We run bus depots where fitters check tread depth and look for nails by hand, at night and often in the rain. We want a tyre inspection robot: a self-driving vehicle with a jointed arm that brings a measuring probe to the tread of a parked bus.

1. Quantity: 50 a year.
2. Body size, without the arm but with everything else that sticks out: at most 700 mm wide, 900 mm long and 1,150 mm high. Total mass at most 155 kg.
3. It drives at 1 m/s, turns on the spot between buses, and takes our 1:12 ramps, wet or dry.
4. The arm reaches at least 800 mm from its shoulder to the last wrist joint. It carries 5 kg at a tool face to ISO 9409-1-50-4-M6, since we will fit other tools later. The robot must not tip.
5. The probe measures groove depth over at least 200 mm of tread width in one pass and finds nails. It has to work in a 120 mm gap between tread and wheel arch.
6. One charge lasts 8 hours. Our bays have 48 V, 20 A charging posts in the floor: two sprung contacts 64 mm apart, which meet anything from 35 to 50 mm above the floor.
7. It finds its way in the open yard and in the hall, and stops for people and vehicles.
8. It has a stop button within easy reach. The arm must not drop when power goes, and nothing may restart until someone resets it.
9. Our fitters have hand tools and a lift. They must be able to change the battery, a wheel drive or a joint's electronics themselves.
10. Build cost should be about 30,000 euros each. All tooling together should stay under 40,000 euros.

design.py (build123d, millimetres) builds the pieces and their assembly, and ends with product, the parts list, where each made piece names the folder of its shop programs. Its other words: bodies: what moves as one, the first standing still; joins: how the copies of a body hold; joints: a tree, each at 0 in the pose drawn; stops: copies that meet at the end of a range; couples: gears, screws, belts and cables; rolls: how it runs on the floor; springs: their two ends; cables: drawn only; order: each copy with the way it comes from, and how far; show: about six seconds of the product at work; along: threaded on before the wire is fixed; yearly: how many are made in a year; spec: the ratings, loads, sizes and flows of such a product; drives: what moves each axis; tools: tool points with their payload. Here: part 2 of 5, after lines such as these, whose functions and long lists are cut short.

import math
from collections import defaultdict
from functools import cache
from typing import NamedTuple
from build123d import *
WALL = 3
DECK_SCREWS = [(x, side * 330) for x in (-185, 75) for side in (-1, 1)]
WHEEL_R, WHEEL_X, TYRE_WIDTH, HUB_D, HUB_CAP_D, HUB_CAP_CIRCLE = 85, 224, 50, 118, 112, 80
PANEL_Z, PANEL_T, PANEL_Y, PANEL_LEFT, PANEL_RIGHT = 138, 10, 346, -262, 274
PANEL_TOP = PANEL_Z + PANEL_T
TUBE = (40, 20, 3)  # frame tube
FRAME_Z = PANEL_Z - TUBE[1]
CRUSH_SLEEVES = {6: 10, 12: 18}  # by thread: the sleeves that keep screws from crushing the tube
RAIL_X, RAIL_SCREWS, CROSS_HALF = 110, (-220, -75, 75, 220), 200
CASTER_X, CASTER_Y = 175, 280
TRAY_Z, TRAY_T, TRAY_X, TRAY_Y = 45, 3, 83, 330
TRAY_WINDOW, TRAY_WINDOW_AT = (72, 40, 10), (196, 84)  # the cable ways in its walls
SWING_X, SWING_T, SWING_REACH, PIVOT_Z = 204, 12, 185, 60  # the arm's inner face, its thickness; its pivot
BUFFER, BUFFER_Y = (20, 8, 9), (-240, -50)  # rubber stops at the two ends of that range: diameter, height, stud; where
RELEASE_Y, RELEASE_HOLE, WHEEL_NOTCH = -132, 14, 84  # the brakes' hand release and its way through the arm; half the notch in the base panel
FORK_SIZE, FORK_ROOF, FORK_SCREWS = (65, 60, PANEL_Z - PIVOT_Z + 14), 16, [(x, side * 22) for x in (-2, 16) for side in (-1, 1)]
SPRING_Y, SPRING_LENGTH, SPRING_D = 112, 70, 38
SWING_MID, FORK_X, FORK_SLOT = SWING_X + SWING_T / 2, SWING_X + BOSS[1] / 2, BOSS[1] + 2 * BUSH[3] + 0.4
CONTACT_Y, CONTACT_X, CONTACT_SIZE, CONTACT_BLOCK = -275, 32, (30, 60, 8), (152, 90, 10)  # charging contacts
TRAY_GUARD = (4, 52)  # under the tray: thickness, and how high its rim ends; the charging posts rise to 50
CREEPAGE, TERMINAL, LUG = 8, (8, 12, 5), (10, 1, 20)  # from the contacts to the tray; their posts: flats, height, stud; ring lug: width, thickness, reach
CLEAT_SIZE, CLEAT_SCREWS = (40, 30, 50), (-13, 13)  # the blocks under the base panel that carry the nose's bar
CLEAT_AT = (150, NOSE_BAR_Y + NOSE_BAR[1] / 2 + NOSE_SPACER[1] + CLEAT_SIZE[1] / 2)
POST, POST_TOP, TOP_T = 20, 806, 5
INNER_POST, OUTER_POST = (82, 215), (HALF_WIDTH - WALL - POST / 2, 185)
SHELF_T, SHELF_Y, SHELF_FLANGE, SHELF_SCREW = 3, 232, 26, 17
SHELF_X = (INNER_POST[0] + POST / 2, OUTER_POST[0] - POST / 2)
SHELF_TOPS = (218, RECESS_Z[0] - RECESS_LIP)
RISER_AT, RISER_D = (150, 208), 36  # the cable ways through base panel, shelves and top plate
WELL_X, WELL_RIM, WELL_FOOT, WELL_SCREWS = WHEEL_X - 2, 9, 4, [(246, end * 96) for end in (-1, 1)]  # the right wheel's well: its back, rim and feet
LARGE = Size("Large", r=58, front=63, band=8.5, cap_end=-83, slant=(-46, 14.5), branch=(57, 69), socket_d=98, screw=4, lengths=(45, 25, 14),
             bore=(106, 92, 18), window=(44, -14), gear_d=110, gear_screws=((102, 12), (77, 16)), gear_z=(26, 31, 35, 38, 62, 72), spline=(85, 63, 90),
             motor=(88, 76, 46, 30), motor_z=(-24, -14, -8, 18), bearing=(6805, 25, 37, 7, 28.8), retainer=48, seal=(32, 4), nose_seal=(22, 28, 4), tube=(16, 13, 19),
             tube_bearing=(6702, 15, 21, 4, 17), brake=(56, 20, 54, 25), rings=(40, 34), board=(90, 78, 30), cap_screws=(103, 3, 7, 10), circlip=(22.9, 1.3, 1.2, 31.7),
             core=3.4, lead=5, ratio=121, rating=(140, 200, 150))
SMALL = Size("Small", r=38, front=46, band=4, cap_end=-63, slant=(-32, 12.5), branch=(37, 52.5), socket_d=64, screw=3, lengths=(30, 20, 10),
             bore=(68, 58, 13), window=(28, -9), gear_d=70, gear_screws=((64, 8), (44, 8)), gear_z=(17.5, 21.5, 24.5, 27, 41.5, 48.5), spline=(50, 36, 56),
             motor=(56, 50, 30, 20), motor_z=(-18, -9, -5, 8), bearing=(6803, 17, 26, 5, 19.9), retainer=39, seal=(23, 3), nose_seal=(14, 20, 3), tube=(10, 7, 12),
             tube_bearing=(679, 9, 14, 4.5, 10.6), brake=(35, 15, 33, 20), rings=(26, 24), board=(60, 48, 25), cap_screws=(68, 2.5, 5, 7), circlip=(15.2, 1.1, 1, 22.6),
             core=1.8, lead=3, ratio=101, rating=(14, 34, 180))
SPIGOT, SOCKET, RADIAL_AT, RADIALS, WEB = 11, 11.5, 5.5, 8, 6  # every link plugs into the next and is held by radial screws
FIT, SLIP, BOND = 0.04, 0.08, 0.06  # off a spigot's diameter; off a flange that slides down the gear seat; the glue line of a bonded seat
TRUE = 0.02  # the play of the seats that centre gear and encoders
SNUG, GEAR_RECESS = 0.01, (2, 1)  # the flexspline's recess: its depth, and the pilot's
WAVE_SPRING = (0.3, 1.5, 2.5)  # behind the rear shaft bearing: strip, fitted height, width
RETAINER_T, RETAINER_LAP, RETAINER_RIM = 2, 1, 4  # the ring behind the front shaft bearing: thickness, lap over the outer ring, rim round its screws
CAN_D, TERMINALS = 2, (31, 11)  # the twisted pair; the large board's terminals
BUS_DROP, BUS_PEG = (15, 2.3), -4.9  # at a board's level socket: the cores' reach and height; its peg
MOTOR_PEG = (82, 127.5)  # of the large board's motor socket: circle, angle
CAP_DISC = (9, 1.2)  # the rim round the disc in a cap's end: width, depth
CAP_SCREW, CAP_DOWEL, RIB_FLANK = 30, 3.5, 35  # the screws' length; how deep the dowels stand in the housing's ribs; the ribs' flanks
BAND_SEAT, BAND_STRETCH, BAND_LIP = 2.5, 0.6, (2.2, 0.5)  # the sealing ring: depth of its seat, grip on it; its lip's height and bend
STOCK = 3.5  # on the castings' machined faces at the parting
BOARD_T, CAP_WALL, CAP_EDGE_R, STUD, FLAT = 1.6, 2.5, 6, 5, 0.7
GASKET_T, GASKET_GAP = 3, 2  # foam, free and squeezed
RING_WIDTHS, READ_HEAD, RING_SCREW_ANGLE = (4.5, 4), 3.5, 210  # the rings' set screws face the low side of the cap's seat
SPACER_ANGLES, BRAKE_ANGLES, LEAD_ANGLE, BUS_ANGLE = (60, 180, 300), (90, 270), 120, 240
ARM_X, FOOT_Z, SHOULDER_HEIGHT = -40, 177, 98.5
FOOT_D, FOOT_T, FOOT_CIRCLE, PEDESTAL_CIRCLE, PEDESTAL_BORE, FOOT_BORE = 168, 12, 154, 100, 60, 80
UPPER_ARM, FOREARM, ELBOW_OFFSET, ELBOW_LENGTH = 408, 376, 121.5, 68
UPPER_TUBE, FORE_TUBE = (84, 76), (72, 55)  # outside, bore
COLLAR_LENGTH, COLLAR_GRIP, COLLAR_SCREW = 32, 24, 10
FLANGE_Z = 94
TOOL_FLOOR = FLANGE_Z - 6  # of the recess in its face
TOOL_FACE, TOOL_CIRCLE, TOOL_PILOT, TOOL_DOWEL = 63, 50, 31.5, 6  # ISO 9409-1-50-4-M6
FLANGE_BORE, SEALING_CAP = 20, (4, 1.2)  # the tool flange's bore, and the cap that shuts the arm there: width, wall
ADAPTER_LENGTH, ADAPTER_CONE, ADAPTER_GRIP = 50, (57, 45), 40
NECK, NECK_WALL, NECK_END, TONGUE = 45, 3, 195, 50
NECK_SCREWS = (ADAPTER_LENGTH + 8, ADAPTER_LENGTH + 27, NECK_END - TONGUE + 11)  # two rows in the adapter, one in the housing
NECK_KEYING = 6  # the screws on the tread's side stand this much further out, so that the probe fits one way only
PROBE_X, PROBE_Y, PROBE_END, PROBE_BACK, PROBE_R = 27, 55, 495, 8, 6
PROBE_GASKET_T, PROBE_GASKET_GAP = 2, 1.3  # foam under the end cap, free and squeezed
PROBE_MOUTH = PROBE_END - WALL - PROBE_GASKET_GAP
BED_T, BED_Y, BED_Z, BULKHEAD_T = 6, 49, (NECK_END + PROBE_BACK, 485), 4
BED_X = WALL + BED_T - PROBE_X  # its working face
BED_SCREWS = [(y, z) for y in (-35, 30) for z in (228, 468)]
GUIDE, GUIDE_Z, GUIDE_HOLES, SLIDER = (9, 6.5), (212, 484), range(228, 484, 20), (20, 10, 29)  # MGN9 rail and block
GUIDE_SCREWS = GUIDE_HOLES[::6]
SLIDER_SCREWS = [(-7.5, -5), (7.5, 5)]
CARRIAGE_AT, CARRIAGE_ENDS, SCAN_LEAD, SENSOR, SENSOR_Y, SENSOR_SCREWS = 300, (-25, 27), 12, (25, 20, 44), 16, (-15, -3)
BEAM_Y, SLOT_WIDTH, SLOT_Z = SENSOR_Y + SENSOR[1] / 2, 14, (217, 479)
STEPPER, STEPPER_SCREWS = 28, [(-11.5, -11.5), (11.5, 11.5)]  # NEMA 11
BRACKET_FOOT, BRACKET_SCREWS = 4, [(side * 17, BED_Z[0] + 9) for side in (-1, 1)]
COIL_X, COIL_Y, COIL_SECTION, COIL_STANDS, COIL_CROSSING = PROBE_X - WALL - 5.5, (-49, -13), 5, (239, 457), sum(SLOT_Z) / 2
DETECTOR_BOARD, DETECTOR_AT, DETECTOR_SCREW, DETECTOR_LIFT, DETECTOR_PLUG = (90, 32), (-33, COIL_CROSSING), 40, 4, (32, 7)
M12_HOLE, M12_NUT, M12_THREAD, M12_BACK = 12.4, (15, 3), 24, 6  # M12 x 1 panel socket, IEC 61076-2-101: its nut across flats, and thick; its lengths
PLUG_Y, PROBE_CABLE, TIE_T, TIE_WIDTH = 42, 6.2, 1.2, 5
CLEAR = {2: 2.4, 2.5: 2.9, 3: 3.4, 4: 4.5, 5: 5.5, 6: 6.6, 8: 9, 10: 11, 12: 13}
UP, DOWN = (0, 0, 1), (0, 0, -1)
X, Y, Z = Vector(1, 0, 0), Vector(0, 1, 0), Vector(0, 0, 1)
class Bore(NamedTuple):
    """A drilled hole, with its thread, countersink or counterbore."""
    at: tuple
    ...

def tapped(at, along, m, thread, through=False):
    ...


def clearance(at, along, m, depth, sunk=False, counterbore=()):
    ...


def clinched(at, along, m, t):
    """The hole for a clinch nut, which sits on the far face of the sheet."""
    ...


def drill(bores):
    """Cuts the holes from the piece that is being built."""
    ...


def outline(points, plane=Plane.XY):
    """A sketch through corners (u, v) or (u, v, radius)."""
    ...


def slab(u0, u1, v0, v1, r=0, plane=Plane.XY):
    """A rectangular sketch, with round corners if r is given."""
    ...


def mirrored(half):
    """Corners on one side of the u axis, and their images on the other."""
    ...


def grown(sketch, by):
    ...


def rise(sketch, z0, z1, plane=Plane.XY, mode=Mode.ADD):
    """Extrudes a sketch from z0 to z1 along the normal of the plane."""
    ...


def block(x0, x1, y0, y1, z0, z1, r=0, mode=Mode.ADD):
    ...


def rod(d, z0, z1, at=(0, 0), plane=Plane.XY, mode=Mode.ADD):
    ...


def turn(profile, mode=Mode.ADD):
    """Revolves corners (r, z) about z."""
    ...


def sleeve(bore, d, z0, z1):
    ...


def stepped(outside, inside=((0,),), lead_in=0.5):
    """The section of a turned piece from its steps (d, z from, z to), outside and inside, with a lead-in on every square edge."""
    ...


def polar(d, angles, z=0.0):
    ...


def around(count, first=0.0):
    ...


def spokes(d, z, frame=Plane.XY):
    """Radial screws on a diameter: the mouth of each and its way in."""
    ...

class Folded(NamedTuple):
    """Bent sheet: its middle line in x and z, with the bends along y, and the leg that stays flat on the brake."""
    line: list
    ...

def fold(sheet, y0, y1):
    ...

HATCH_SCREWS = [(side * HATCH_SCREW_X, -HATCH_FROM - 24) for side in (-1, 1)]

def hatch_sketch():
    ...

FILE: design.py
def make_hatch():
    with BuildPart() as hatch:
        rise(grown(hatch_sketch(), -0.8), 0, WALL)
        drill([clearance((*p, WALL), DOWN, 3, WALL) for p in HATCH_SCREWS])
    return hatch.part


# ================================================================ joint modules, inside
def slant_plane(s):
    """The cap's seat; its normal points to the back."""
    a = math.radians(s.slant[1])
    return Plane((0, 0, s.slant[0]), (math.cos(a), 0, -math.sin(a)), (-math.sin(a), 0, -math.cos(a)))


BRANCH = Plane((0, 0, 0), (0, 0, 1), (1, 0, 0))  # z along the branch


def socket_screws(s, d, z, frame=Plane.XY):
    return [clearance(at, way, s.screw, (d - s.socket_d) / 2 + 1, sunk=True) for at, way in spokes(d, z, frame)]


def spigot_threads(s, z, through=0):
    return [tapped(at, way, s.screw, through or 7.5, bool(through)) for at, way in spokes(s.socket_d, z)]


def fixed_ring(s, z):
    circle, count = s.gear_screws[0]
    return polar(circle, around(count), z)


def output_ring(s, z):
    """The output screws, turned so that they miss the radial ones."""
    circle, count = s.gear_screws[1]
    return polar(circle, around(count, 180 / RADIALS - 180 / count), z)


@cache
def housing_outside(s, past=0):
    """The barrel and its branch, each longer by past."""
    with BuildPart() as body:
        rod(2 * s.r, s.cap_end - past, s.front + past, plane=Plane.XY.rotated((0, 0, 180)))
        rod(2 * s.branch[0], 0, s.branch[1] + past, plane=BRANCH)
        fillet([e for e in body.edges() if e.geom_type not in (GeomType.LINE, GeomType.CIRCLE)], 2)
    return body.part


@cache
def housing_core(s, prints):
    """The sand core: the barrel with its screw ring and the ribs for the cap, the branch, and the cable window between them."""
    (bore, ring, width), shoulder = s.bore, s.gear_z[0]
    with BuildPart() as branch:
        rod(s.socket_d - 4, s.r - 12, s.branch[1] + prints, plane=BRANCH)
        rod(2 * s.r, -100, 100, plane=Plane.XY.rotated((0, 0, 180)), mode=Mode.SUBTRACT)
        rod(s.window[0], bore / 2 - 12, s.r + 2, (s.window[1], 0), BRANCH)
    crest, flank = (s.cap_screws[0] - ring) / 2 - 0.5, math.radians(RIB_FLANK)
    apex = s.cap_screws[0] / 2 - crest / math.sin(flank)
    with BuildPart() as ribs:
        for angle in SPACER_ANGLES:
            rise(Rot(0, 0, angle) * outline([(apex, 0, crest), *mirrored([(s.r, (s.r - apex) * math.tan(flank))])]), s.cap_end, shoulder - width + 1)
        split(bisect_by=slant_plane(s).offset(STOCK), keep=Keep.BOTTOM)
    with BuildPart() as core:
        turn([(0, s.cap_end - prints), (bore / 2, s.cap_end - prints), (bore / 2, shoulder - width - 4, 3), (ring / 2, shoulder - width), (ring / 2, shoulder + 2),
              (s.gear_d / 2 - 2.5, shoulder + 3, 2), (s.gear_d / 2 - 2.5, s.front + prints), (0, s.front + prints)])
        add(branch.part)
        add(ribs.part, mode=Mode.SUBTRACT)
    return core.part


def cap_floors(s):
    """The floors of the three spot faces in which the cap stands."""
    return [(x, y, s.slant[0] - x * math.tan(math.radians(s.slant[1])) + CAP_DOWEL) for x, y, _ in polar(s.cap_screws[0], SPACER_ANGLES)]


def cap_grip(s):
    """From a cap screw's head to the housing; the rest of it is thread."""
    return CAP_SCREW - 2 * s.cap_screws[1] - 1


def housing_threads(s):
    grip = s.gear_z[4] - s.gear_z[0]
    return ([tapped(p, DOWN, s.screw, s.lengths[0] - grip + 1.5) for p in fixed_ring(s, s.gear_z[0])]
            + [tapped(p, UP, s.cap_screws[1], CAP_SCREW - cap_grip(s) + 1.5) for p in cap_floors(s)])


def housing_radials(s):
    return socket_screws(s, 2 * s.branch[0], s.branch[1] - RADIAL_AT, BRANCH)


def socket(d, face, depth, way=-1):
    """The section of a bore with its lead-in, from a face inward."""
    return [(0, face), (d / 2 + 0.5, face), (d / 2, face + way * 0.5), (d / 2, face + way * depth), (0, face + way * depth)]


def bore_out(profile, frame=Plane.XY):
    add(frame.location * Solid.revolve(outline(profile, Plane.XZ).face(), 360, Axis.Z), mode=Mode.SUBTRACT)


def make_housing(s):
    with BuildPart() as housing:
        add(housing_outside(s))
        split(bisect_by=slant_plane(s), keep=Keep.BOTTOM)
        add(housing_core(s, 5), mode=Mode.SUBTRACT)
        bore_out(socket(s.gear_d, s.front, s.front - s.gear_z[0]))
        bore_out(socket(s.socket_d, s.branch[1], SOCKET), BRANCH)
        for x, y, z in cap_floors(s):
            rod(s.cap_screws[2], s.cap_end, z, (x, y), mode=Mode.SUBTRACT)
        drill(housing_threads(s) + housing_radials(s))
    return housing.part


def gear_holes(s, z0, z1):
    return [clearance(p, DOWN, s.screw, z1 - z0) for p in fixed_ring(s, z1)]


def casing_profile(s):
    (back, floor, seat, _), (shoulder, top), spring = s.motor_z, s.gear_z[:2], s.bearing_z[0] - WAVE_SPRING[1]
    return stepped([(s.motor[0], back, shoulder), (s.gear_d - SLIP, shoulder, top)],
                   [(s.bearing[2] - 2 * WAVE_SPRING[2], back, spring), (s.bearing[2] + SNUG, spring, floor), (s.motor[1] - 3, floor, seat), (s.motor[1], seat, top)])


def casing_back_holes(s):
    back, wall = s.motor_z[0], s.motor_z[1] - s.motor_z[0]
    return ([tapped(p, UP, 3, wall, True) for p in polar(s.brake[2], BRAKE_ANGLES, back)] + [tapped(p, UP, 3, STUD + 0.8) for p in polar(s.board[1], SPACER_ANGLES, back)]
            + [Bore(p, UP, s.lead + 1, wall) for p in polar(lead_circle(s), [LEAD_ANGLE], back)])


def lead_circle(s):
    return s.motor[1] - (8 if s is SMALL else 10)


def make_motor_casing(s):
    with BuildPart() as casing:
        turn(casing_profile(s))
        drill(gear_holes(s, *s.gear_z[:2]) + casing_back_holes(s))
    return casing.part


def gear_pilot(s):
    """The diameter of the flexspline's H7 recess."""
    return s.spline[2] + 1


def adapter_profile(s):
    """Its pilot stands in the flexspline, and centres front bearing and motor casing on it; the rim is free in the housing."""
    start, (back, face), (seal_d, seal_t) = s.bearing_z[1], s.gear_z[1:3], s.seal
    lip, pilot = start + s.bearing[3], face + GEAR_RECESS[1]
    return stepped([(s.motor[1] - SNUG, start, back), (s.gear_d - 0.4, back, face), (gear_pilot(s) - SNUG, face, pilot), (seal_d + 8, pilot, pilot + seal_t)],
                   [(s.bearing[2] - SNUG, start, lip), (s.bearing[4] + 1.5, lip, pilot), (seal_d, pilot, pilot + seal_t)], 0.3)


def retainer_screws(s, z):
    return polar(s.retainer, around(3), z)


def adapter_holes(s):
    """The retainer's screws lie sunk in the pilot's face, clear of the flexspline."""
    face = s.gear_z[2] + GEAR_RECESS[1]
    wall = face - s.bearing_z[1]
    return gear_holes(s, *s.gear_z[1:3]) + [clearance(p, DOWN, 2.5, wall, counterbore=(5.5, wall - WEB)) for p in retainer_screws(s, face)]


def make_adapter_plate(s):
    with BuildPart() as plate:
        turn(adapter_profile(s))
        drill(adapter_holes(s))
    return plate.part


def retainer_threads(s):
    return [tapped(p, DOWN, 2.5, RETAINER_T, True) for p in retainer_screws(s, RETAINER_T)]


def make_bearing_retainer(s):
    """Shuts the front bearing's outer ring into the adapter plate, against the wave generator's thrust."""
    with BuildPart() as retainer:
        with BuildSketch():
            Circle(s.retainer / 2 + RETAINER_RIM)
            Circle(s.bearing[2] / 2 - RETAINER_LAP, mode=Mode.SUBTRACT)
        extrude(amount=RETAINER_T)
        drill(retainer_threads(s))
    return retainer.part


def shaft_profile(s):
    (rear, cam, nose), (_, bore, _, width, ring), stack_end = s.shaft_z, s.bearing, s.motor_z[3]
    a, b, seat = s.bearing_z[0] + width, s.bearing_z[1], s.motor[3]
    land, nest = a - width - 1, rear + s.tube_bearing[3]
    return stepped([(bore - BOND, rear, land - 1), (bore + SNUG, land, a), (ring - 0.8, a, a + 2), (seat - BOND, a + 2, stack_end), (seat + 3, stack_end, b - 2),
                    (ring - 0.8, b - 2, b), (bore + SNUG, b, b + width + 10), (bore - BOND, b + width + 11, cam), (bore - 1 + SNUG, cam, nose), (s.nose_seal[0], nose, s.tip)],
                   [(s.tube_bearing[2] - SNUG, rear, nest), (s.tube[2], nest, s.tip)], 0.3)


def shaft_flats(s):
    """For the brake's hub and the wave generator: distance from the axis, z from, z to."""
    rear, cam, nose = s.shaft_z
    return [(s.bearing[1] / 2 - FLAT, rear, s.motor_z[0] - 1), ((s.bearing[1] - 1) / 2 - FLAT, cam + 3, nose)]


def make_motor_shaft(s):
    with BuildPart() as shaft:
        turn(shaft_profile(s))
        turn(sleeve(s.circlip[0], s.bearing[1], s.circlip_z, s.circlip_z + s.circlip[1]), Mode.SUBTRACT)
        for x, z0, z1 in shaft_flats(s):
            block(x, 20, -10, 10, z0, z1, mode=Mode.SUBTRACT)
    return shaft.part


def output_profile(s):
    face, end = s.gear_z[5], s.seam + SPIGOT
    back, seat = s.flange_z, s.tube_z[2]
    return stepped([(2 * (s.r - BAND_SEAT), back, s.seam), (s.socket_d - FIT, s.seam, end)],
                   [(s.spline[0], back, face), (s.nose_seal[1], face, seat), (s.tube_bearing[1] + TRUE / 2, seat, end)])


def output_holes(s):
    face, end = s.gear_z[5], s.seam + SPIGOT
    return [clearance(p, DOWN, s.screw, end - face, counterbore=(1.5 * s.screw + 1.5, end - face - WEB)) for p in output_ring(s, end)]


def make_output_flange(s):
    with BuildPart() as flange:
        turn(output_profile(s))
        drill(output_holes(s) + spigot_threads(s, s.seam + RADIAL_AT))
    return flange.part


def make_ring(bore, d, z0, z1):
    """Any plain ring: rotors, seals, sleeves and washers."""
    with BuildPart() as ring:
        turn(sleeve(bore, d, z0, z1))
    return ring.part


def centre_tube_profile(s):
    """Bonded against a shoulder in the output flange, and drawn out with it: its rear end only slips into the bearing beside the encoder ring."""
    (rear, step, shoulder, front), end = s.tube_z, s.tube_bearing[1] - TRUE / 2
    return stepped([(end, rear, step), (s.tube[0], step, shoulder), (end, shoulder, front)], [(s.tube[1], rear, front)], 0.2)


def make_centre_tube(s):
    with BuildPart() as tube:
        turn(centre_tube_profile(s))
    return tube.part


def make_cable_bush(s):
    """Lines the centre tube's rear mouth, which turns round the cores."""
    r, z = s.tube[1] / 2, s.tube_z[0]
    with BuildPart() as bush:
        turn([(r - 0.5, z - 0.5, 0.8), (r + 2, z - 0.5), (r + 2, z), (r + 0.02, z), (r + 0.02, z + 5.5), (r - 0.5, z + 5.5)])
    return bush.part


def make_wave_spring(s):
    """Drawn 0.1 into both faces that it presses on."""
    (t, height, width), r = WAVE_SPRING, s.bearing[2] / 2 - 0.2
    high, crest = s.bearing_z[0] + 0.1 - t / 2, (r - width / 2) * math.cos(math.pi / 4)
    low = high + t - height - 0.2
    with BuildPart() as spring:
        fold(Folded([(-r - 1, low), (width / 2 - r, low), (-crest, high), (0, low), (crest, high), (r - width / 2, low), (r + 1, low)], t), -r - 1, r + 1)
        turn(sleeve(2 * (r - width), 2 * r, low - 1, high + 1), Mode.INTERSECT)
    return spring.part


def make_rotor(s):
    return make_ring(s.motor[3], s.motor[2] - 1.2, *s.motor_z[2:])


def make_shaft_seal(s):
    return make_ring(s.bearing[1] - 0.04, s.seal[0] + 0.04, s.gear_z[2] + 1, s.gear_z[2] + 1 + s.seal[1])


def make_nose_seal(s):
    """Shuts the gear's grease off from the hollow shaft."""
    bore, d, width = s.nose_seal
    return make_ring(bore - 0.04, d + 0.04, s.tube_z[2] - width, s.tube_z[2])


def ring_thread(s, output):
    """Of an encoder ring's set screw, from its rim to its bore."""
    bore, z = (s.tube_bearing[1], s.tube_z[0]) if output else (s.bearing[1], s.shaft_z[0])
    return (s.rings[output] / 2, 0, z + RING_WIDTHS[output] / 2), (-1, 0, 0), 2, (s.rings[output] - bore) / 2 + 0.2


def make_encoder_ring(s, output):
    bore, z = (s.tube_bearing[1], s.tube_z[0]) if output else (s.bearing[1] - BOND + TRUE, s.shaft_z[0])
    with BuildPart() as ring:
        turn(sleeve(bore, s.rings[output], z, z + RING_WIDTHS[output]))
        tap([ring_thread(s, output)])
    return ring.part


def band_profile(s):
    """A V ring, stretched on the output flange and backed by the next link; its greased lip runs on the housing's machined face."""
    seat, (height, bend) = s.r - BAND_SEAT, BAND_LIP
    bore, root, tip = seat - BAND_STRETCH, s.front + height, s.front - bend
    return [(bore, s.seam), (bore, max(s.flange_z, root + 0.3)), (seat, root - 0.6), (s.r - 0.9, tip), (s.r - 0.5, tip), (s.r - 0.1, tip + 0.4), (seat + 0.8, root), (s.r, root),
            (s.r, s.seam, 0.5)]


def make_seam_band(s):
    with BuildPart() as band:
        turn(band_profile(s))
    return band.part


def make_cap(s):
    """Three pillars pass the board's rim; their hollow dowels centre the cap in the housing and set the gasket's squeeze."""
    (_, m, dowel, pillar), disc, rim = s.cap_screws, s.r - CAP_DISC[0], s.cap_end + CAP_DISC[1]
    with BuildPart() as pillars:
        for x, y, _ in cap_floors(s):
            rod(pillar, rim, 0, (x, y))
        turn([(0, rim + 1), (s.r - 1, rim + 1, CAP_EDGE_R - 1), (s.r - 1, 0), (0, 0)], Mode.INTERSECT)
    with BuildPart() as cap:
        turn([(0, s.cap_end), (disc - CAP_DISC[1], s.cap_end), (disc, rim), (s.r, rim, CAP_EDGE_R), (s.r, 0), (s.r - CAP_WALL, 0),
              (s.r - CAP_WALL, rim + CAP_WALL, CAP_EDGE_R - CAP_WALL), (disc - 1, rim + CAP_WALL), (disc - 1 - CAP_DISC[1], s.cap_end + CAP_WALL), (0, s.cap_end + CAP_WALL)])
        add(pillars.part)
        split(bisect_by=slant_plane(s).offset(GASKET_GAP), keep=Keep.TOP)
        for x, y, z in cap_floors(s):
            rod(dowel - 0.25, z - 3 * CAP_DOWEL, z - 0.3, (x, y))
            add(Solid.make_cone(dowel / 2 - 0.125, dowel / 2 - 0.425, 0.3, Plane((x, y, z - 0.3))))
        drill([clearance((x, y, s.cap_end), UP, m, z - s.cap_end, counterbore=(2 * m, z - cap_grip(s) - s.cap_end)) for x, y, z in cap_floors(s)])
    return cap.part


def make_cap_gasket(s):
    """With an eye round each of the cap's dowels."""
    slant, (_, _, dowel, pillar) = math.radians(s.slant[1]), s.cap_screws
    stretch = 1 / math.cos(slant)
    eyes = [(x * stretch + GASKET_GAP / 2 * math.tan(slant), y) for x, y, _ in cap_floors(s)]
    with BuildPart() as gasket:
        with BuildSketch():
            Ellipse((s.r - 0.3) * stretch, s.r - 0.3)
            Ellipse((s.r - 4) * stretch, s.r - 4, mode=Mode.SUBTRACT)
            with Locations(*eyes):
                Circle(pillar / 2)
                Circle(dowel / 2, mode=Mode.SUBTRACT)
        extrude(amount=GASKET_T)
    return gasket.part


def bus_socket(s, along, across=0, z=0):
    """A point at a board's level socket: along its plug from the mouth, and across it."""
    out, ahead = (Vector(p) for p in polar(2, (BUS_ANGLE, BUS_ANGLE + 90)))
    return out * (s.board[0] / 3 + across) + ahead * along + Z * z


def make_drive_board(s):
    """With the holes for its spacers, the sockets' pegs and the terminals' screws; it is fitted turned over."""
    peg, (x, y) = bus_socket(s, BUS_PEG), TERMINALS
    holes = [(*p[:2], 3.2) for p in polar(s.board[1], SPACER_ANGLES)] + [(peg.X, -peg.Y, 3)]
    if s is LARGE:
        holes += [(x, -y, 3.2), (x, y, 4.3), (*polar(MOTOR_PEG[0], [-MOTOR_PEG[1]])[0][:2], 1.8)]
    with BuildPart() as board:
        turn(sleeve(s.tube[0] + 2, s.board[0], 0, BOARD_T))
        drill([Bore((u, v, BOARD_T), DOWN, d, BOARD_T) for u, v, d in holes])
    return board.part


def make_stator(s):
    (_, d, gap, _), (z0, z1), head = s.motor, s.motor_z[2:], s.head
    with BuildPart() as stator:
        turn(sleeve(gap, d - BOND, z0, z1))
        turn([(gap / 2 + 1, z0 - head, 1.5), (d / 2 - 2.5, z0 - head, 1.5), (d / 2 - 2.5, z1 + head, 1.5), (gap / 2 + 1, z1 + head, 1.5)])
    return stator.part


def flatted_bore(d, flat, z0, z1):
    with BuildSketch() as hole:
        Circle(d / 2)
        add(slab(flat + 0.03, 30, -30, 30), mode=Mode.SUBTRACT)
    rise(hole.sketch, z0, z1, mode=Mode.SUBTRACT)


def make_wave_generator(s):
    """The rigid plug, bored for the hollow shaft (size 25 takes 28 at most, size 14 takes 17); drawn as one with its bearing"""
    (_, cam, nose), flat = s.shaft_z, shaft_flats(s)[1]
    with BuildPart() as generator:
        rod(s.spline[1] - 2.4, s.gear_z[4] - 1, nose)
        rod(s.bearing[1] + 6, cam, s.gear_z[4] - 1)
        rod(s.circlip[3] + 1, s.circlip_z, nose, mode=Mode.SUBTRACT)
        rod(s.bearing[1] - 1, cam, flat[1], mode=Mode.SUBTRACT)
        flatted_bore(s.bearing[1] - 1, *flat)
    return generator.part


def make_circlip(s):
    groove, width, t, across = s.circlip
    lug, z = (across - groove) / 4, s.circlip_z + (width - t) / 2
    with BuildPart() as clip:
        with BuildSketch(Plane.XY.offset(z)):
            with Locations((-lug / 4, 0)):
                Circle(groove / 2 + lug)
            with Locations(*[(groove / 2 + 0.7 * lug, side * (lug + 1)) for side in (-1, 1)]):
                Circle(lug)
                Circle(0.85, mode=Mode.SUBTRACT)
            Circle(groove / 2, mode=Mode.SUBTRACT)
            add(slab(0, across, -1.2, 1.2), mode=Mode.SUBTRACT)
        extrude(amount=t)
    return clip.part


def make_flexspline(s):
    (z0, z1), end, r, out = s.gear_z[2:4], s.gear_z[5] - 0.5, s.spline[1] / 2, s.gear_d / 2 - TRUE / 2
    rim, back = gear_pilot(s) / 2, z0 + GEAR_RECESS[0]
    with BuildPart() as hat:
        turn([(r - 1, back), (rim, back), (rim, z0), (out, z0), (out, z1), (rim, z1), (rim, back + 0.4), (r, back + 0.4), (r, end), (r - 1, end)])
        drill(gear_holes(s, z0, z1))
    return hat.part


def race_threads(s):
    """The output screws pass flange and circular spline, and hold in the output bearing's inner ring."""
    return [(p, DOWN, s.screw, s.lengths[1] - WEB - s.gear_z[5] + s.gear_z[4] + 2) for p in output_ring(s, s.gear_z[4])]


def tap(threads):
    """The tapped holes (mouth, way, size, depth) of a bought part."""
    drill([Bore(tuple(at), tuple(way), m, depth) for at, way, m, depth in threads])


def make_circular_spline(s):
    with BuildPart() as spline:
        turn(sleeve(s.spline[1] + 0.2, s.spline[0] - FIT, *s.gear_z[4:]))
        drill([clearance(p, DOWN, s.screw, s.gear_z[5] - s.gear_z[4]) for p in output_ring(s, s.gear_z[5])])
    return spline.part


def make_output_bearing(s, outer):
    """A ring of the crossed roller bearing; the rollers are drawn with the inner one."""
    (z0, z1), r = s.gear_z[3:5], s.spline[2] / 2 + (0.1 if outer else 0)
    mid = (z0 + z1) / 2
    track = [(r, mid - 2), (r + 1.5, mid), (r, mid + 2)]
    with BuildPart() as ring:
        if outer:
            turn([(s.gear_d / 2 - TRUE / 2, z0), (r, z0), *track, (r, z1), (s.gear_d / 2 - TRUE / 2, z1)])
            drill(gear_holes(s, z0, z1))
        else:
            turn([(s.spline[1] / 2 + 1.5, z0 + 0.5), (r, z0 + 0.5), *track, (r, z1), (s.spline[1] / 2 + 1.5, z1)])
            tap(race_threads(s))
    return ring.part


def make_bearing(sizes, outer):
    """A ring of a ball bearing; the balls are drawn with the inner one."""
    _, bore, d, width, ring = sizes
    r, ball, side = ring / 2 + (0.05 if outer else 0), (d - bore) / 8, (d if outer else bore) / 2
    with BuildPart() as race:
        turn([(side, 0), (r, 0), (r, width / 2 - ball), (r + ball, width / 2), (r, width / 2 + ball), (r, width), (side, width)])
    return race.part


def make_brake(s):
    (d, length, circle, _), z = s.brake, s.motor_z[0]
    with BuildPart() as brake:
        turn(sleeve(s.bearing[1] + 5, d, z - length, z))
        for x, y, _ in polar(circle, BRAKE_ANGLES):
            rod(7.5, z - length, z, (x, y))
        rod(circle - 5.5, z - 6.2, z - 2.8, mode=Mode.SUBTRACT)
        drill([clearance(p, DOWN, 3, length) for p in polar(circle, BRAKE_ANGLES, z)])
    return brake.part


def make_brake_disc(s):
    z = s.motor_z[0]
    with BuildPart() as disc:
        rod(s.bearing[1] + 4, z - 11, z - 1)
        rod(s.brake[2] - 6.5, z - 6, z - 3)
        flatted_bore(s.bearing[1], shaft_flats(s)[0][0], z - 11, z - 1)
    return disc.part


def make_read_head():
    with BuildPart() as head:
        block(-2.5, 2.5, -4, 4, 0, READ_HEAD)
    return head.part


def make_spacer(flats, length, stud=STUD, m=3):
    with BuildPart() as spacer:
        with BuildSketch():
            RegularPolygon(flats / 2, 6, major_radius=False)
        extrude(amount=length)
        rod(m, -stud, 0)
        tap([((0, 0, length), DOWN, m, m + 4)])
    return spacer.part


# ================================================================ links
ELBOW_RISE = ELBOW_OFFSET - LARGE.seam
ELBOW_END = Plane((0, 0, ELBOW_RISE), (0, 0, 1), (1, 0, 0))  # z along the forearm
ELBOW_PIVOT = (62, 8)


@cache
def elbow_body(hollow, past=0):
    """The bend from the large socket to the small one, or its core; both ends longer by past."""
    (px, pz), big, small = ELBOW_PIVOT, LARGE.branch[0], SMALL.branch[0]
    walls = (big - LARGE.socket_d / 2 + 2, small - SMALL.socket_d / 2 + 2) if hollow else (0, 0)
    rings = []
    for k in range(7):
        t, a = k / 6, math.radians(15 * k)
        ease = t * t * (3 - 2 * t)
        r = big + (small - big) * ease
        reach = px - big + (ELBOW_RISE - small - pz - px + big) * ease + r
        wall = walls[0] + (walls[1] - walls[0]) * min(1, 2 * t)
        plane = Plane((px - reach * math.cos(a), 0, pz + reach * math.sin(a)), (math.cos(a), 0, -math.sin(a)), (math.sin(a), 0, math.cos(a)))
        rings.append(Wire.make_circle(r - wall, plane))
    with BuildPart() as body:
        add(Solid.make_loft(rings))
        rod(2 * (big - walls[0]), -past, pz)
        rod(2 * (small - walls[1]), px, ELBOW_LENGTH + past, plane=Plane(ELBOW_END.origin, (0, 0, -1), (1, 0, 0)))
    return body.part


def elbow_radials():
    return socket_screws(LARGE, 2 * LARGE.branch[0], RADIAL_AT) + socket_screws(SMALL, 2 * SMALL.branch[0], ELBOW_LENGTH - RADIAL_AT, ELBOW_END)


def make_elbow():
    with BuildPart() as elbow:
        add(elbow_body(False))
        add(elbow_body(True, 5), mode=Mode.SUBTRACT)
        bore_out(socket(LARGE.socket_d, 0, SOCKET, 1))
        bore_out(socket(SMALL.socket_d, ELBOW_LENGTH, SOCKET), ELBOW_END)
        drill(elbow_radials())
    return elbow.part


def collar_profile():
    r, seat, spigot = LARGE.branch[0], COLLAR_LENGTH - COLLAR_GRIP, (LARGE.socket_d - FIT) / 2
    tube, bore = UPPER_TUBE[0] / 2, UPPER_TUBE[1] / 2
    return [(bore, -SPIGOT), (spigot - 0.5, -SPIGOT), (spigot, 0.5 - SPIGOT), (spigot, 0), (r, 0), (r, 12, 35), (tube + 3, COLLAR_LENGTH),
            (tube + 0.5, COLLAR_LENGTH), (tube, COLLAR_LENGTH - 0.5), (tube, seat), (bore, seat)]


def collar_pins():
    return spokes(UPPER_TUBE[0] + 16, COLLAR_LENGTH - COLLAR_SCREW)


def collar_holes():
    return spigot_threads(LARGE, -RADIAL_AT, 11.5) + [tapped(Vector(at) - Vector(way), way, 4, 9.5, True) for at, way in collar_pins()]


def make_collar():
    with BuildPart() as collar:
        turn(collar_profile())
        drill(collar_holes())
    return collar.part


UPPER_LENGTH = UPPER_ARM - 2 * (LARGE.branch[1] + COLLAR_LENGTH - COLLAR_GRIP)
FORE_LENGTH = FOREARM - ELBOW_LENGTH - SMALL.branch[1]


def upper_tube_profile():
    return stepped([(UPPER_TUBE[0] - BOND, 0, UPPER_LENGTH)], [(UPPER_TUBE[1] - 1, 0, UPPER_LENGTH)])


def upper_tube_holes():
    end = COLLAR_GRIP - COLLAR_SCREW
    return [Bore(at, way, 4.1, 5.5) for z in (end, UPPER_LENGTH - end) for at, way in spokes(UPPER_TUBE[0], z)]


def make_upper_tube():
    with BuildPart() as tube:
        turn(upper_tube_profile())
        drill(upper_tube_holes())
    return tube.part


def fore_tube_profile():
    spigot = SMALL.socket_d - FIT
    return stepped([(spigot, -SPIGOT, 0), (FORE_TUBE[0], 0, FORE_LENGTH), (spigot, FORE_LENGTH, FORE_LENGTH + SPIGOT)], [(FORE_TUBE[1], -SPIGOT, FORE_LENGTH + SPIGOT)])


def fore_tube_holes():
    return spigot_threads(SMALL, -RADIAL_AT, 5) + spigot_threads(SMALL, FORE_LENGTH + RADIAL_AT, 5)


def make_fore_tube():
    with BuildPart() as tube:
        turn(fore_tube_profile())
        drill(fore_tube_holes())
    return tube.part


FOOT_HEIGHT, PEDESTAL_HEIGHT = SHOULDER_HEIGHT - LARGE.seam, FOOT_Z - PANEL_TOP


def foot_profile():
    seat = FOOT_HEIGHT - SOCKET
    return stepped([(FOOT_D, 0, FOOT_T), (2 * LARGE.branch[0], FOOT_T, FOOT_HEIGHT)], [(FOOT_BORE, 0, seat), (LARGE.socket_d, seat, FOOT_HEIGHT)], 0.8)

def foot_holes():
    return [clearance(p, DOWN, 8, FOOT_T) for p in polar(FOOT_CIRCLE, around(4), FOOT_T)]


def foot_radials():
    return socket_screws(LARGE, 2 * LARGE.branch[0], FOOT_HEIGHT - RADIAL_AT)


def make_foot():
    with BuildPart() as foot:
        turn(foot_profile())
        drill(foot_holes() + foot_radials())
    return foot.part


def pedestal_profile():
    top = PEDESTAL_HEIGHT + 3
    return stepped([(FOOT_D, 0, PEDESTAL_HEIGHT), (FOOT_BORE - FIT, PEDESTAL_HEIGHT, top)], [(PEDESTAL_BORE, 0, top)], 0.8)


def pedestal_holes():
    return ([tapped(p, DOWN, 8, 20) for p in polar(FOOT_CIRCLE, around(4), PEDESTAL_HEIGHT)] + [tapped(p, UP, 8, 17) for p in polar(PEDESTAL_CIRCLE, around(4, 45))])


def make_pedestal():
    with BuildPart() as pedestal:
        turn(pedestal_profile())
        drill(pedestal_holes())
    return pedestal.part


def tool_flange_profile():
    z, seat = SMALL.seam, SMALL.seam + SOCKET
    return stepped([(2 * SMALL.branch[0], z, z + 20), (2 * SMALL.branch[0] - 4, z + 20, FLANGE_Z - 7), (TOOL_FACE, FLANGE_Z - 7, FLANGE_Z)],
                   [(SMALL.socket_d, z, seat), (54, seat, z + 24), (FLANGE_BORE, z + 24, TOOL_FLOOR), (TOOL_PILOT, TOOL_FLOOR, FLANGE_Z)])


def tool_flange_holes():
    return [tapped(p, DOWN, 6, 12) for p in polar(TOOL_CIRCLE, around(4, 45), FLANGE_Z)] + [Bore((TOOL_CIRCLE / 2, 0, FLANGE_Z), DOWN, TOOL_DOWEL, 8, ream=True)]


def tool_flange_radials():
    return socket_screws(SMALL, 2 * SMALL.branch[0], SMALL.seam + RADIAL_AT)


def make_tool_flange():
    with BuildPart() as flange:
        turn(tool_flange_profile())
        drill(tool_flange_holes() + tool_flange_radials())
    return flange.part


def make_sealing_cap():
    """Its closed face lies flush with the floor of the tool flange's recess."""
    width, wall = SEALING_CAP
    with BuildPart() as cap:
        rod(FLANGE_BORE + 0.04, TOOL_FLOOR - width, TOOL_FLOOR)
        rod(FLANGE_BORE - 2 * wall, TOOL_FLOOR - width, TOOL_FLOOR - wall, mode=Mode.SUBTRACT)
    return cap.part


def make_cable_tie(d):
    """Round a link's tube, with an eye for the probe's two cables on its +x side."""
    eye = (d / 2 + TIE_T + PROBE_CABLE / 2, 0)
    with BuildPart() as tie:
        for grow, mode in ((2 * TIE_T, Mode.ADD), (0, Mode.SUBTRACT)):
            with BuildSketch():
                Circle((d + grow) / 2)
                with Locations(eye):
                    SlotCenterToCenter(1.1 * PROBE_CABLE, PROBE_CABLE + 0.2 + grow, rotation=90)
            extrude(amount=TIE_WIDTH / 2, both=True, mode=mode)
    return tie.part


# ================================================================ probe
NECK_BORE = NECK - 2 * NECK_WALL
ADAPTER_SPIGOT, ADAPTER_END = NECK_BORE - 0.2, ADAPTER_LENGTH + ADAPTER_GRIP  # across its four flats
ACROSS = Plane((0, 0, 0), (0, 1, 0), (1, 0, 0))  # sketches in y and z, raised toward the tread


def sides(d, *rows):
    """The screws in the neck's four faces, and the way in."""
    return [((x, y, z + NECK_KEYING * (x > 0)), (-2 * x / d, -2 * y / d, 0)) for z in rows for x, y in ((d / 2, 0), (0, d / 2), (-d / 2, 0), (0, -d / 2))]


def probe_adapter_profile():
    return stepped([(TOOL_PILOT - FIT, -5, 0), (TOOL_FACE, 0, 10), (ADAPTER_CONE[0], 10), (ADAPTER_CONE[1], ADAPTER_LENGTH, ADAPTER_END)], [(20, -5, ADAPTER_END)])


def probe_adapter_counterbores():
    return [Bore(p, DOWN, 11, ADAPTER_END - 10) for p in polar(TOOL_CIRCLE, around(4, 45), ADAPTER_END)]


def probe_adapter_holes():
    return ([tapped(at, way, 4, 9.8, True) for at, way in sides(ADAPTER_SPIGOT, *NECK_SCREWS[:2])] + [Bore((TOOL_CIRCLE / 2, 0, 0), UP, TOOL_DOWEL + 0.1, 7)]
            + [clearance(p, UP, 6, 10) for p in polar(TOOL_CIRCLE, around(4, 45))])


def make_probe_adapter():
    half = ADAPTER_SPIGOT / 2
    flat = outline([(half, ADAPTER_LENGTH), (NECK, ADAPTER_LENGTH), (NECK, ADAPTER_END), (half - 1, ADAPTER_END), (half, ADAPTER_END - 1)])
    with BuildPart() as adapter:
        turn(probe_adapter_profile())
        for angle in around(4):
            rise(flat, -NECK, NECK, Plane.XZ.rotated((0, 0, angle)), Mode.SUBTRACT)
        drill(probe_adapter_counterbores() + probe_adapter_holes())
    return adapter.part


def neck_holes():
    return [clearance(at, way, 4, NECK_WALL) for at, way in sides(NECK, *NECK_SCREWS)]


def make_probe_neck():
    with BuildPart() as neck:
        block(-NECK / 2, NECK / 2, -NECK / 2, NECK / 2, ADAPTER_LENGTH, NECK_END, NECK_WALL)
        block(-NECK_BORE / 2, NECK_BORE / 2, -NECK_BORE / 2, NECK_BORE / 2, ADAPTER_LENGTH, NECK_END, mode=Mode.SUBTRACT)
        drill(neck_holes())
    return neck.part


def probe_socket_holes(z, depth):
    return [Bore((0, side * PLUG_Y, z), UP, M12_HOLE, depth) for side in (-1, 1)]


def end_cap_screws(y):
    return [((0, side * y, PROBE_END - 9), (0, -side, 0)) for side in (-1, 1)]


def make_probe_housing():
    """Plastic, so that the detector coil sees through its floor."""
    tongue, room = NECK_BORE / 2 - 0.2, STEPPER / 2 + 1
    with BuildPart() as housing:
        block(-PROBE_X, PROBE_X, -PROBE_Y, PROBE_Y, NECK_END, PROBE_MOUTH, PROBE_R)
        block(-tongue, tongue, -tongue, tongue, NECK_END - TONGUE, NECK_END, 2)
        chamfer(housing.faces().sort_by(Axis.Z)[0].edges(), 1)
        block(WALL - PROBE_X, PROBE_X - WALL, WALL - PROBE_Y, PROBE_Y - WALL, BED_Z[0], PROBE_END, PROBE_R - WALL, Mode.SUBTRACT)
        block(-room, room, -room, room, BED_Z[0] - 35, BED_Z[0], mode=Mode.SUBTRACT)
        block(0, PROBE_X - WALL, -3, 3, NECK_END + 2.5, BED_Z[0], mode=Mode.SUBTRACT)  # way for the motor's lead
        rise(slab(BEAM_Y - SLOT_WIDTH / 2, BEAM_Y + SLOT_WIDTH / 2, *SLOT_Z, 5), 0, PROBE_X, ACROSS, Mode.SUBTRACT)
        drill([Bore(at, way, 3.3, 12) for at, way in sides(2 * tongue, NECK_SCREWS[2])] + probe_socket_holes(NECK_END, PROBE_BACK))
        drill([clearance((-PROBE_X, y, z), (1, 0, 0), 4, WALL) for y, z in BED_SCREWS] + [clearance(at, way, 3, WALL) for at, way in end_cap_screws(PROBE_Y)])
    return housing.part


def make_probe_end_cap():
    inner = PROBE_Y - WALL - 0.4
    with BuildPart() as cap:
        block(-PROBE_X, PROBE_X, -PROBE_Y, PROBE_Y, PROBE_END - WALL, PROBE_END, PROBE_R)
        chamfer(cap.faces().sort_by(Axis.Z)[-1].edges(), 1)
        for side in (-1, 1):
            block(-12, 12, *sorted((side * inner, side * (inner - 9))), PROBE_END - 14, PROBE_END - WALL)
        drill([Bore(at, way, 2.3, 9) for at, way in end_cap_screws(inner)])
    return cap.part


def make_probe_gasket():
    with BuildPart() as gasket:
        block(-PROBE_X, PROBE_X, -PROBE_Y, PROBE_Y, 0, PROBE_GASKET_T, PROBE_R)
        block(WALL - PROBE_X, PROBE_X - WALL, WALL - PROBE_Y, PROBE_Y - WALL, 0, PROBE_GASKET_T, PROBE_R - WALL, Mode.SUBTRACT)
    return gasket.part


def make_probe_window():
    with BuildPart() as window:
        rise(slab(-SLOT_WIDTH / 2 - 5, SLOT_WIDTH / 2 + 5, SLOT_Z[0] - 5, SLOT_Z[1] + 5, 3), 0, 2)
    return window.part


DETECTOR_SCREWS = [(DETECTOR_AT[0], DETECTOR_AT[1] + side * DETECTOR_SCREW) for side in (-1, 1)]
COIL_MID = sum(COIL_Y) / 2


def bed_holes():
    small = [*DETECTOR_SCREWS, *BRACKET_SCREWS, *[(0, z) for z in GUIDE_SCREWS]]
    return ([tapped((*p, BED_T), DOWN, m, BED_T, True) for m, places in ((4, BED_SCREWS), (3, small)) for p in places]
            + [Bore((COIL_MID, z, BED_T), DOWN, 4.2, BED_T) for z in COIL_STANDS])


def make_probe_bed():
    """Flat, with y and z of the probe as its x and y; a laminate, so that no eddy currents run behind the coil."""
    with BuildPart() as bed:
        block(-BED_Y, BED_Y, *BED_Z, 0, BED_T, 2)
        drill(bed_holes())
    return bed.part


def make_motor_bracket():
    """The scanner's end wall: it carries motor and sockets, and stops the carriage."""
    z, half = BED_Z[0], PROBE_Y - WALL - 1
    with BuildPart() as bracket:
        block(BED_X, 17, -half, half, z, z + BULKHEAD_T)
        for y, screw_z in BRACKET_SCREWS:
            block(BED_X, BED_X + BRACKET_FOOT, y - 9, y + 9, z, screw_z + 4.5)
        rod(22.3, z, z + BULKHEAD_T, mode=Mode.SUBTRACT)
        drill([clearance((*p, z), UP, 2.5, BULKHEAD_T) for p in STEPPER_SCREWS] + probe_socket_holes(z, BULKHEAD_T))
        drill([clearance((BED_X, *p), (1, 0, 0), 3, BRACKET_FOOT) for p in BRACKET_SCREWS])
    return bracket.part


def make_coil_stand():
    """Pegged and bonded to the bed; its tongue locates the coil."""
    with BuildPart() as stand:
        rod(4, BED_X - 4, BED_X, (COIL_MID, 0), ACROSS)
        block(BED_X, COIL_X, COIL_MID - 5, COIL_MID + 5, -5, 5)
        block(COIL_X - 4, COIL_X, *COIL_Y, -5, 5)
        block(COIL_X, COIL_X + 3, COIL_Y[0] + COIL_SECTION + 0.3, COIL_Y[1] - COIL_SECTION - 0.3, -5, 5)
    return stand.part


def make_guide_rail():
    with BuildPart() as rail:
        block(BED_X, BED_X + GUIDE[1], -GUIDE[0] / 2, GUIDE[0] / 2, *GUIDE_Z)
        for side in (-1, 1):
            block(BED_X + 3.5, BED_X + 5, *sorted((side * 3.7, side * 5)), *GUIDE_Z, mode=Mode.SUBTRACT)
        drill([clearance((BED_X + GUIDE[1], 0, z), (-1, 0, 0), 3, GUIDE[1], counterbore=(6, 3.5)) for z in GUIDE_HOLES])
    return rail.part


SLIDER_X = BED_X + SLIDER[1]
SLIDER_THREADS = [((SLIDER_X, y, z), (-1, 0, 0), 3, 3.2) for y, z in SLIDER_SCREWS]
SENSOR_THREADS = [((7, SENSOR_Y, z), (0, 1, 0), 3, 8) for z in SENSOR_SCREWS]
STEPPER_THREADS = [((*p, BED_Z[0]), DOWN, 2.5, 5) for p in STEPPER_SCREWS]


def make_guide_block():
    half = GUIDE[0] / 2 + 0.05
    with BuildPart() as slider:
        block(BED_X + 2, SLIDER_X, -SLIDER[0] / 2, SLIDER[0] / 2, -SLIDER[2] / 2, SLIDER[2] / 2)
        rise(outline(mirrored([(BED_X, half), (BED_X + 3.55, half), (BED_X + 3.55, 3.75), (BED_X + 4.95, 3.75), (BED_X + 4.95, half), (BED_X + GUIDE[1] + 0.05, half)])), -20,
             20, mode=Mode.SUBTRACT)
        tap(SLIDER_THREADS)
    return slider.part


def make_carriage():
    with BuildPart() as carriage:
        block(SLIDER_X, SLIDER_X + 3.5, -12, SENSOR_Y, -15, 15)
        block(SLIDER_X, 10, -12, SENSOR_Y, 15, CARRIAGE_ENDS[1])
        block(SLIDER_X, 13, SENSOR_Y - 4.5, SENSOR_Y, -20, 20)
        block(-4, 4, SENSOR_Y - 4.5, SENSOR_Y, CARRIAGE_ENDS[0], -20)
        rod(10.6, 15, CARRIAGE_ENDS[1], mode=Mode.SUBTRACT)
        drill([clearance((SLIDER_X + 3.5, y, z), (-1, 0, 0), 3, 3.5) for y, z in SLIDER_SCREWS] + [clearance(at, (0, -1, 0), 3, 4.5) for at, *_ in SENSOR_THREADS])
    return carriage.part


def make_laser_sensor():
    with BuildPart() as sensor:
        block(SLIDER_X, SLIDER_X + SENSOR[0], SENSOR_Y, SENSOR_Y + SENSOR[1], -SENSOR[2] / 2, SENSOR[2] / 2, 1.5)
        rise(slab(BEAM_Y - 5, BEAM_Y + 5, -14, 14, 2), SLIDER_X + SENSOR[0] - 1, SLIDER_X + SENSOR[0], ACROSS, Mode.SUBTRACT)
        tap(SENSOR_THREADS)
    return sensor.part


def make_scan_motor():
    with BuildPart() as motor:
        block(-STEPPER / 2, STEPPER / 2, -STEPPER / 2, STEPPER / 2, BED_Z[0] - 32, BED_Z[0], 2)
        rod(22, BED_Z[0], BED_Z[0] + 2)
        rod(6.1, BED_Z[0] - 28, BED_Z[0] + 2, mode=Mode.SUBTRACT)
        rod(14.2, BED_Z[0] - 24.1, BED_Z[0] - 7.9, mode=Mode.SUBTRACT)
        tap(STEPPER_THREADS)
    return motor.part


def make_lead_screw():
    with BuildPart() as screw:
        rod(6, BED_Z[0] - 27.9, PROBE_END - WALL - 1)
        rod(14, BED_Z[0] - 24, BED_Z[0] - 8)
    return screw.part


def make_detector_coil():
    t = COIL_SECTION
    with BuildPart() as coil:
        rise(slab(*COIL_Y, *SLOT_Z, 17), COIL_X, COIL_X + t, ACROSS)
        rise(slab(COIL_Y[0] + t, COIL_Y[1] - t, SLOT_Z[0] + t, SLOT_Z[1] - t, 17 - t), 0, PROBE_X, ACROSS, Mode.SUBTRACT)
        block(COIL_X, COIL_X + t, COIL_Y[0] + 1, COIL_Y[1] - 1, COIL_CROSSING - t / 2, COIL_CROSSING + t / 2)
    return coil.part


def make_detector_board():
    length, width = DETECTOR_BOARD
    with BuildPart() as board:
        block(-length / 2, length / 2, -width / 2, width / 2, 0, BOARD_T)
        drill([Bore((side * DETECTOR_SCREW, 0, BOARD_T), DOWN, 3.2, BOARD_T) for side in (-1, 1)])
    return board.part


# ================================================================ chassis, under the covers
AXLE = Plane((0, 0, WHEEL_R), (0, 1, 0), (1, 0, 0))  # sketches in y and z about the right wheel's axle
RAIL_HALF = CASTER_Y - TUBE[0] / 2
CORNERS = [(a, b) for a in (-1, 1) for b in (-1, 1)]
POSTS = [(x, end * y) for x, y in (INNER_POST, OUTER_POST) for end in (-1, 1)]
RISERS = [(RISER_AT[0], end * RISER_AT[1]) for end in (-1, 1)]


class Device(NamedTuple):
    """A bought unit of the electrics, with an ear for an M4 screw at each end."""
    bought: str
    size: tuple
    grams: float
    fins: bool
    places: list
    mount: str


on_tray = lambda x, y: Plane((x, y, TRAY_Z + TRAY_T), (0, 1, 0), UP)
on_shelf = lambda x, y: Plane((x, y, SHELF_TOPS[1]), (0, 1, 0), UP)
on_back = lambda y, z: Plane((SHELF_X[0] + SHELF_T, y, z), (0, 1, 0), (1, 0, 0))
upright = lambda y, z=603: Plane((SHELF_X[0] + SHELF_T, y, z), DOWN, (1, 0, 0))
on_top = lambda x, y: Plane((x, y, POST_TOP + TOP_T), (1, 0, 0), UP)
DEVICES = {
    "Wheel driver": Device("servo driver 48 V 30 A peak, CAN, with brake output, stop input and safe torque off", (130, 76, 34), 420, True, [on_tray(0, -140), on_tray(0, 140)], "tray"),
    "Inertial sensor": Device("nine-axis inertial sensor 12 V 1 W, CAN", (44, 40, 20), 60, False, [on_tray(0, 0)], "tray"),
    "Sonar hub": Device("eight-channel ultrasonic controller with a stop contact and two lamp outputs, 12 V 3 W, CAN", (50, 60, 22), 90, False, [on_tray(0, 278)], "tray"),
    "Arm controller": Device("six-axis motion controller 24 V 25 W, CAN, with a two-channel stop input", (230, 130, 50), 2300, True, [on_shelf(178, -40)], "shelf"),
    "Computer": Device("fanless navigation computer 24 V 45 W", (160, 110, 55), 1500, True, [on_back(-78, 722)], "back"),
    "Converter 24 V": Device("DC converter 48 V to 24 V 240 W", (110, 70, 36), 550, True, [on_back(96, 740)], "back"),
    "Converter 12 V": Device("DC converter 48 V to 12 V 100 W", (80, 55, 28), 260, True, [on_back(96, 674)], "back"),
    "Safety relay": Device("safety relay 24 V 4 W with three stop inputs, a monitored reset input, a feedback loop, instant outputs and outputs delayed by 1 s",
                           (96, 44, 70), 330, False, [on_back(-110, 642)], "back"),
    "Brake chopper": Device("shunt regulator 56 V 200 W with resistor", (100, 42, 32), 380, True, [on_back(-108, 596)], "back"),
    "Contactor": Device("DC contactor 60 V 100 A with mirror contact, coil 24 V 4 W", (54, 50, 58), 340, False, [upright(-14), upright(42)], "back"),
    "Precharge unit": Device("precharge relay 60 V with a 10 ohm 50 W resistor and a contact that closes when the bus has 90% of the battery's voltage, coil 24 V 1 W",
                             (60, 36, 25), 120, True, [on_shelf(128, 140)], "shelf"),
    "Main fuse": Device("fuse holder 58 V with an 80 A and a 15 A fuse", (50, 32, 26), 80, False, [upright(170)], "back"),
    "Branch fuses": Device("fuse box 58 V with minus bar, one 40 A and three 20 A fuses", (50, 76, 30), 210, False, [upright(110)], "back"),
    "Fuses 24 V": Device("mini blade fuse block 32 V with minus bar, one 3 A, two 2 A and three 1 A fuses", (70, 34, 28), 90, False, [upright(185, 722)], "back"),
    "Fuses 12 V": Device("mini blade fuse block 32 V with minus bar, one 3 A, two 2 A and one 1 A fuse", (54, 34, 28), 70, False, [upright(-191, 722)], "back"),
    "Satellite receiver": Device("two-antenna RTK receiver 12 V 4 W", (66, 100, 30), 320, False, [on_top(178, -85)], "top"),
    "Router": Device("mobile data router with network switch 12 V 8 W", (66, 110, 30), 360, False, [on_top(178, 85)], "top"),
}
EAR, EAR_T = 7, 3


def ears(device, plane):
    return [plane.from_local_coords((side * (device.size[0] / 2 + EAR), 0, 0)) for side in (-1, 1)]


def device_holes(mount, t):
    return [clinched(p, -plane.z_dir, 4, t) for d in DEVICES.values() if d.mount == mount for plane in d.places for p in ears(d, plane)]


def make_device(device):
    length, width, height = device.size
    with BuildPart() as unit:
        block(-length / 2, length / 2, -width / 2, width / 2, 0, height, 3)
        block(-length / 2 - 2 * EAR, length / 2 + 2 * EAR, -9, 9, 0, EAR_T)
        if device.fins:
            with Locations((-14, 0, height)):
                with GridLocations(0, 12, 1, int(width / 12) - 1):
                    Box(length - 26, 7, 14, mode=Mode.SUBTRACT)
        block(length / 2 - 20, length / 2 - 6, 3 - width / 2, width / 2 - 3, height - 3, height, mode=Mode.SUBTRACT)  # its row of keyed sockets
        drill([clearance((side * (length / 2 + EAR), 0, EAR_T), DOWN, 4, EAR_T) for side in (-1, 1)])
    return unit.part


def caster_nuts():
    return [clinched((a * CASTER_X, b * CASTER_Y, PANEL_Z), UP, 12, PANEL_T) for a, b in CORNERS]


def panel_holes():
    through = lambda x, y, m: tapped((x, y, PANEL_TOP), DOWN, m, PANEL_T, True)
    plain = lambda x, y, m: clearance((x, y, PANEL_TOP), DOWN, m, PANEL_T)
    each_side = ([(RAIL_X, y) for y in RAIL_SCREWS] + [(SWING_MID, y) for y in (*BUFFER_Y, SPRING_Y)] + [(FORK_X + x, y - SWING_REACH) for x, y in FORK_SCREWS]
                 + [(CLEAT_AT[0] + x, CLEAT_AT[1]) for x in CLEAT_SCREWS])
    return ([through(side * x, y, 6) for side in (-1, 1) for x, y in each_side] + [through(x, y, 4) for x, y in DECK_SCREWS + WELL_SCREWS] + caster_nuts()
            + [plain(x, y, 8) for x, y in POSTS] + [plain(ARM_X + x, y, 8) for x, y, _ in polar(PEDESTAL_CIRCLE, around(4, 45))])


def make_base_panel():
    """Arm and tower stand opposite each other on this one plate, which roofs the belly tray."""
    notch = WHEEL_X - 2
    half = [(notch, WHEEL_NOTCH, 6), (PANEL_RIGHT, WHEEL_NOTCH, 3), (PANEL_RIGHT, 268, 10), (172, PANEL_Y, 10), (-200, PANEL_Y, 10), (PANEL_LEFT, 280, 10),
            (PANEL_LEFT, WHEEL_NOTCH, 3), (-notch, WHEEL_NOTCH, 6)]
    with BuildPart() as panel:
        rise(outline(mirrored(half)), PANEL_Z, PANEL_TOP)
        rod(PEDESTAL_BORE - 10, PANEL_Z, PANEL_TOP, (ARM_X, 0), mode=Mode.SUBTRACT)
        for at in RISERS:
            rod(RISER_D, PANEL_Z, PANEL_TOP, at, mode=Mode.SUBTRACT)
        drill(panel_holes())
    return panel.part


def frame_tube(half, holes):
    width, height, wall = TUBE
    with BuildPart() as tube:
        rise(slab(-width / 2, width / 2, -height / 2, height / 2, 2 * wall), -half, half, Plane.YZ)
        rise(slab(wall - width / 2, width / 2 - wall, wall - height / 2, height / 2 - wall, wall), -half, half, Plane.YZ, Mode.SUBTRACT)
        drill(holes)
    return tube.part


def sleeved(x, thread):
    """The screw's hole in the tube's upper wall, and its sleeve's in the lower."""
    _, height, wall = TUBE
    return [clearance((x, 0, height / 2), DOWN, thread, wall), Bore((x, 0, -height / 2), UP, CRUSH_SLEEVES[thread] + 0.25, wall)]


def make_crush_sleeve(thread):
    return make_ring(CLEAR[thread], CRUSH_SLEEVES[thread], 0, TUBE[1] - TUBE[2])


def rail_holes():
    return [hole for x in RAIL_SCREWS for hole in sleeved(x, 6)]


def cross_holes():
    return [hole for side in (-1, 1) for hole in sleeved(side * CASTER_X, 12)]


def make_frame_rail():
    return frame_tube(RAIL_HALF, rail_holes())


def make_cross_member():
    return frame_tube(CROSS_HALF, cross_holes())


TRAY = Folded([(side * x, z) for side in (-1, 1) for x, z in [(RAIL_X + 16, FRAME_Z - TRAY_T / 2), (TRAY_X, FRAME_Z - TRAY_T / 2), (TRAY_X, TRAY_Z + TRAY_T / 2)][::-side]], TRAY_T, 2)
BLOCK_SCREWS = [(side * 67, CONTACT_Y) for side in (-1, 1)]
CONTACT_SCREW = 20


def tray_holes():
    return device_holes("tray", TRAY_T)


def tray_window(inset=0.0):
    length, height, r = TRAY_WINDOW
    return slab(inset - length / 2, length / 2 - inset, inset - height / 2, height / 2 - inset, r - inset)


def make_belly_tray():
    with BuildPart() as tray:
        fold(TRAY, -TRAY_Y, TRAY_Y)
        drill([Bore((side * RAIL_X, y, FRAME_Z), DOWN, 7.5, TRAY_T) for side in (-1, 1) for y in RAIL_SCREWS])
        drill([clearance((*p, TRAY_Z + TRAY_T), DOWN, 4, TRAY_T) for p in BLOCK_SCREWS])
        x, y = CONTACT_X + CONTACT_SIZE[0] / 2 + CREEPAGE, CONTACT_SIZE[1] / 2 + CREEPAGE
        block(-x, x, CONTACT_Y - y, CONTACT_Y + y, TRAY_Z, TRAY_Z + TRAY_T, 8, Mode.SUBTRACT)
        for end in (-1, 1):
            rise(Pos(end * TRAY_WINDOW_AT[0], TRAY_WINDOW_AT[1]) * tray_window(), -100, 100, Plane.YZ, Mode.SUBTRACT)
        drill(tray_holes())
    return tray.part


def make_tray_guard(end):
    """Bonded under the tray's front (-1) or rear (1) half, it keeps the charging posts off the steel; its sloping rim presses them down."""
    (t, top), x, y = TRAY_GUARD, TRAY_X + TRAY_T / 2 + 0.3, TRAY_Y + 0.3
    low, half_width, half_length = TRAY_Z - t, CONTACT_SIZE[0] / 2 + 1, CONTACT_SIZE[1] / 2 + 1
    with BuildPart() as guard:
        loft([slab(-x - k, x + k, -y - k, y + k, plane=Plane.XY.offset(z)) for z, k in ((low, 3), (top, top - low + 3))], ruled=True)
        block(-x, x, -y, y, TRAY_Z, 100, mode=Mode.SUBTRACT)
        block(-3, 3, -400, 400, TRAY_Z + TRAY_T, 100, mode=Mode.SUBTRACT)  # drains
        for side in (-1, 1):
            block(side * CONTACT_X - half_width, side * CONTACT_X + half_width, CONTACT_Y - half_length, CONTACT_Y + half_length, 0, 100, 6, Mode.SUBTRACT)
        for at in [b.at[:2] for b in tray_holes()] + BLOCK_SCREWS:  # blind pockets for nuts and screw heads
            rod(9, TRAY_Z - 2.5, TRAY_Z + 1, at, mode=Mode.SUBTRACT)
        block(-150, 150, *sorted((end * 0.1, end * 400)), 0, 100, mode=Mode.INTERSECT)
    return guard.part
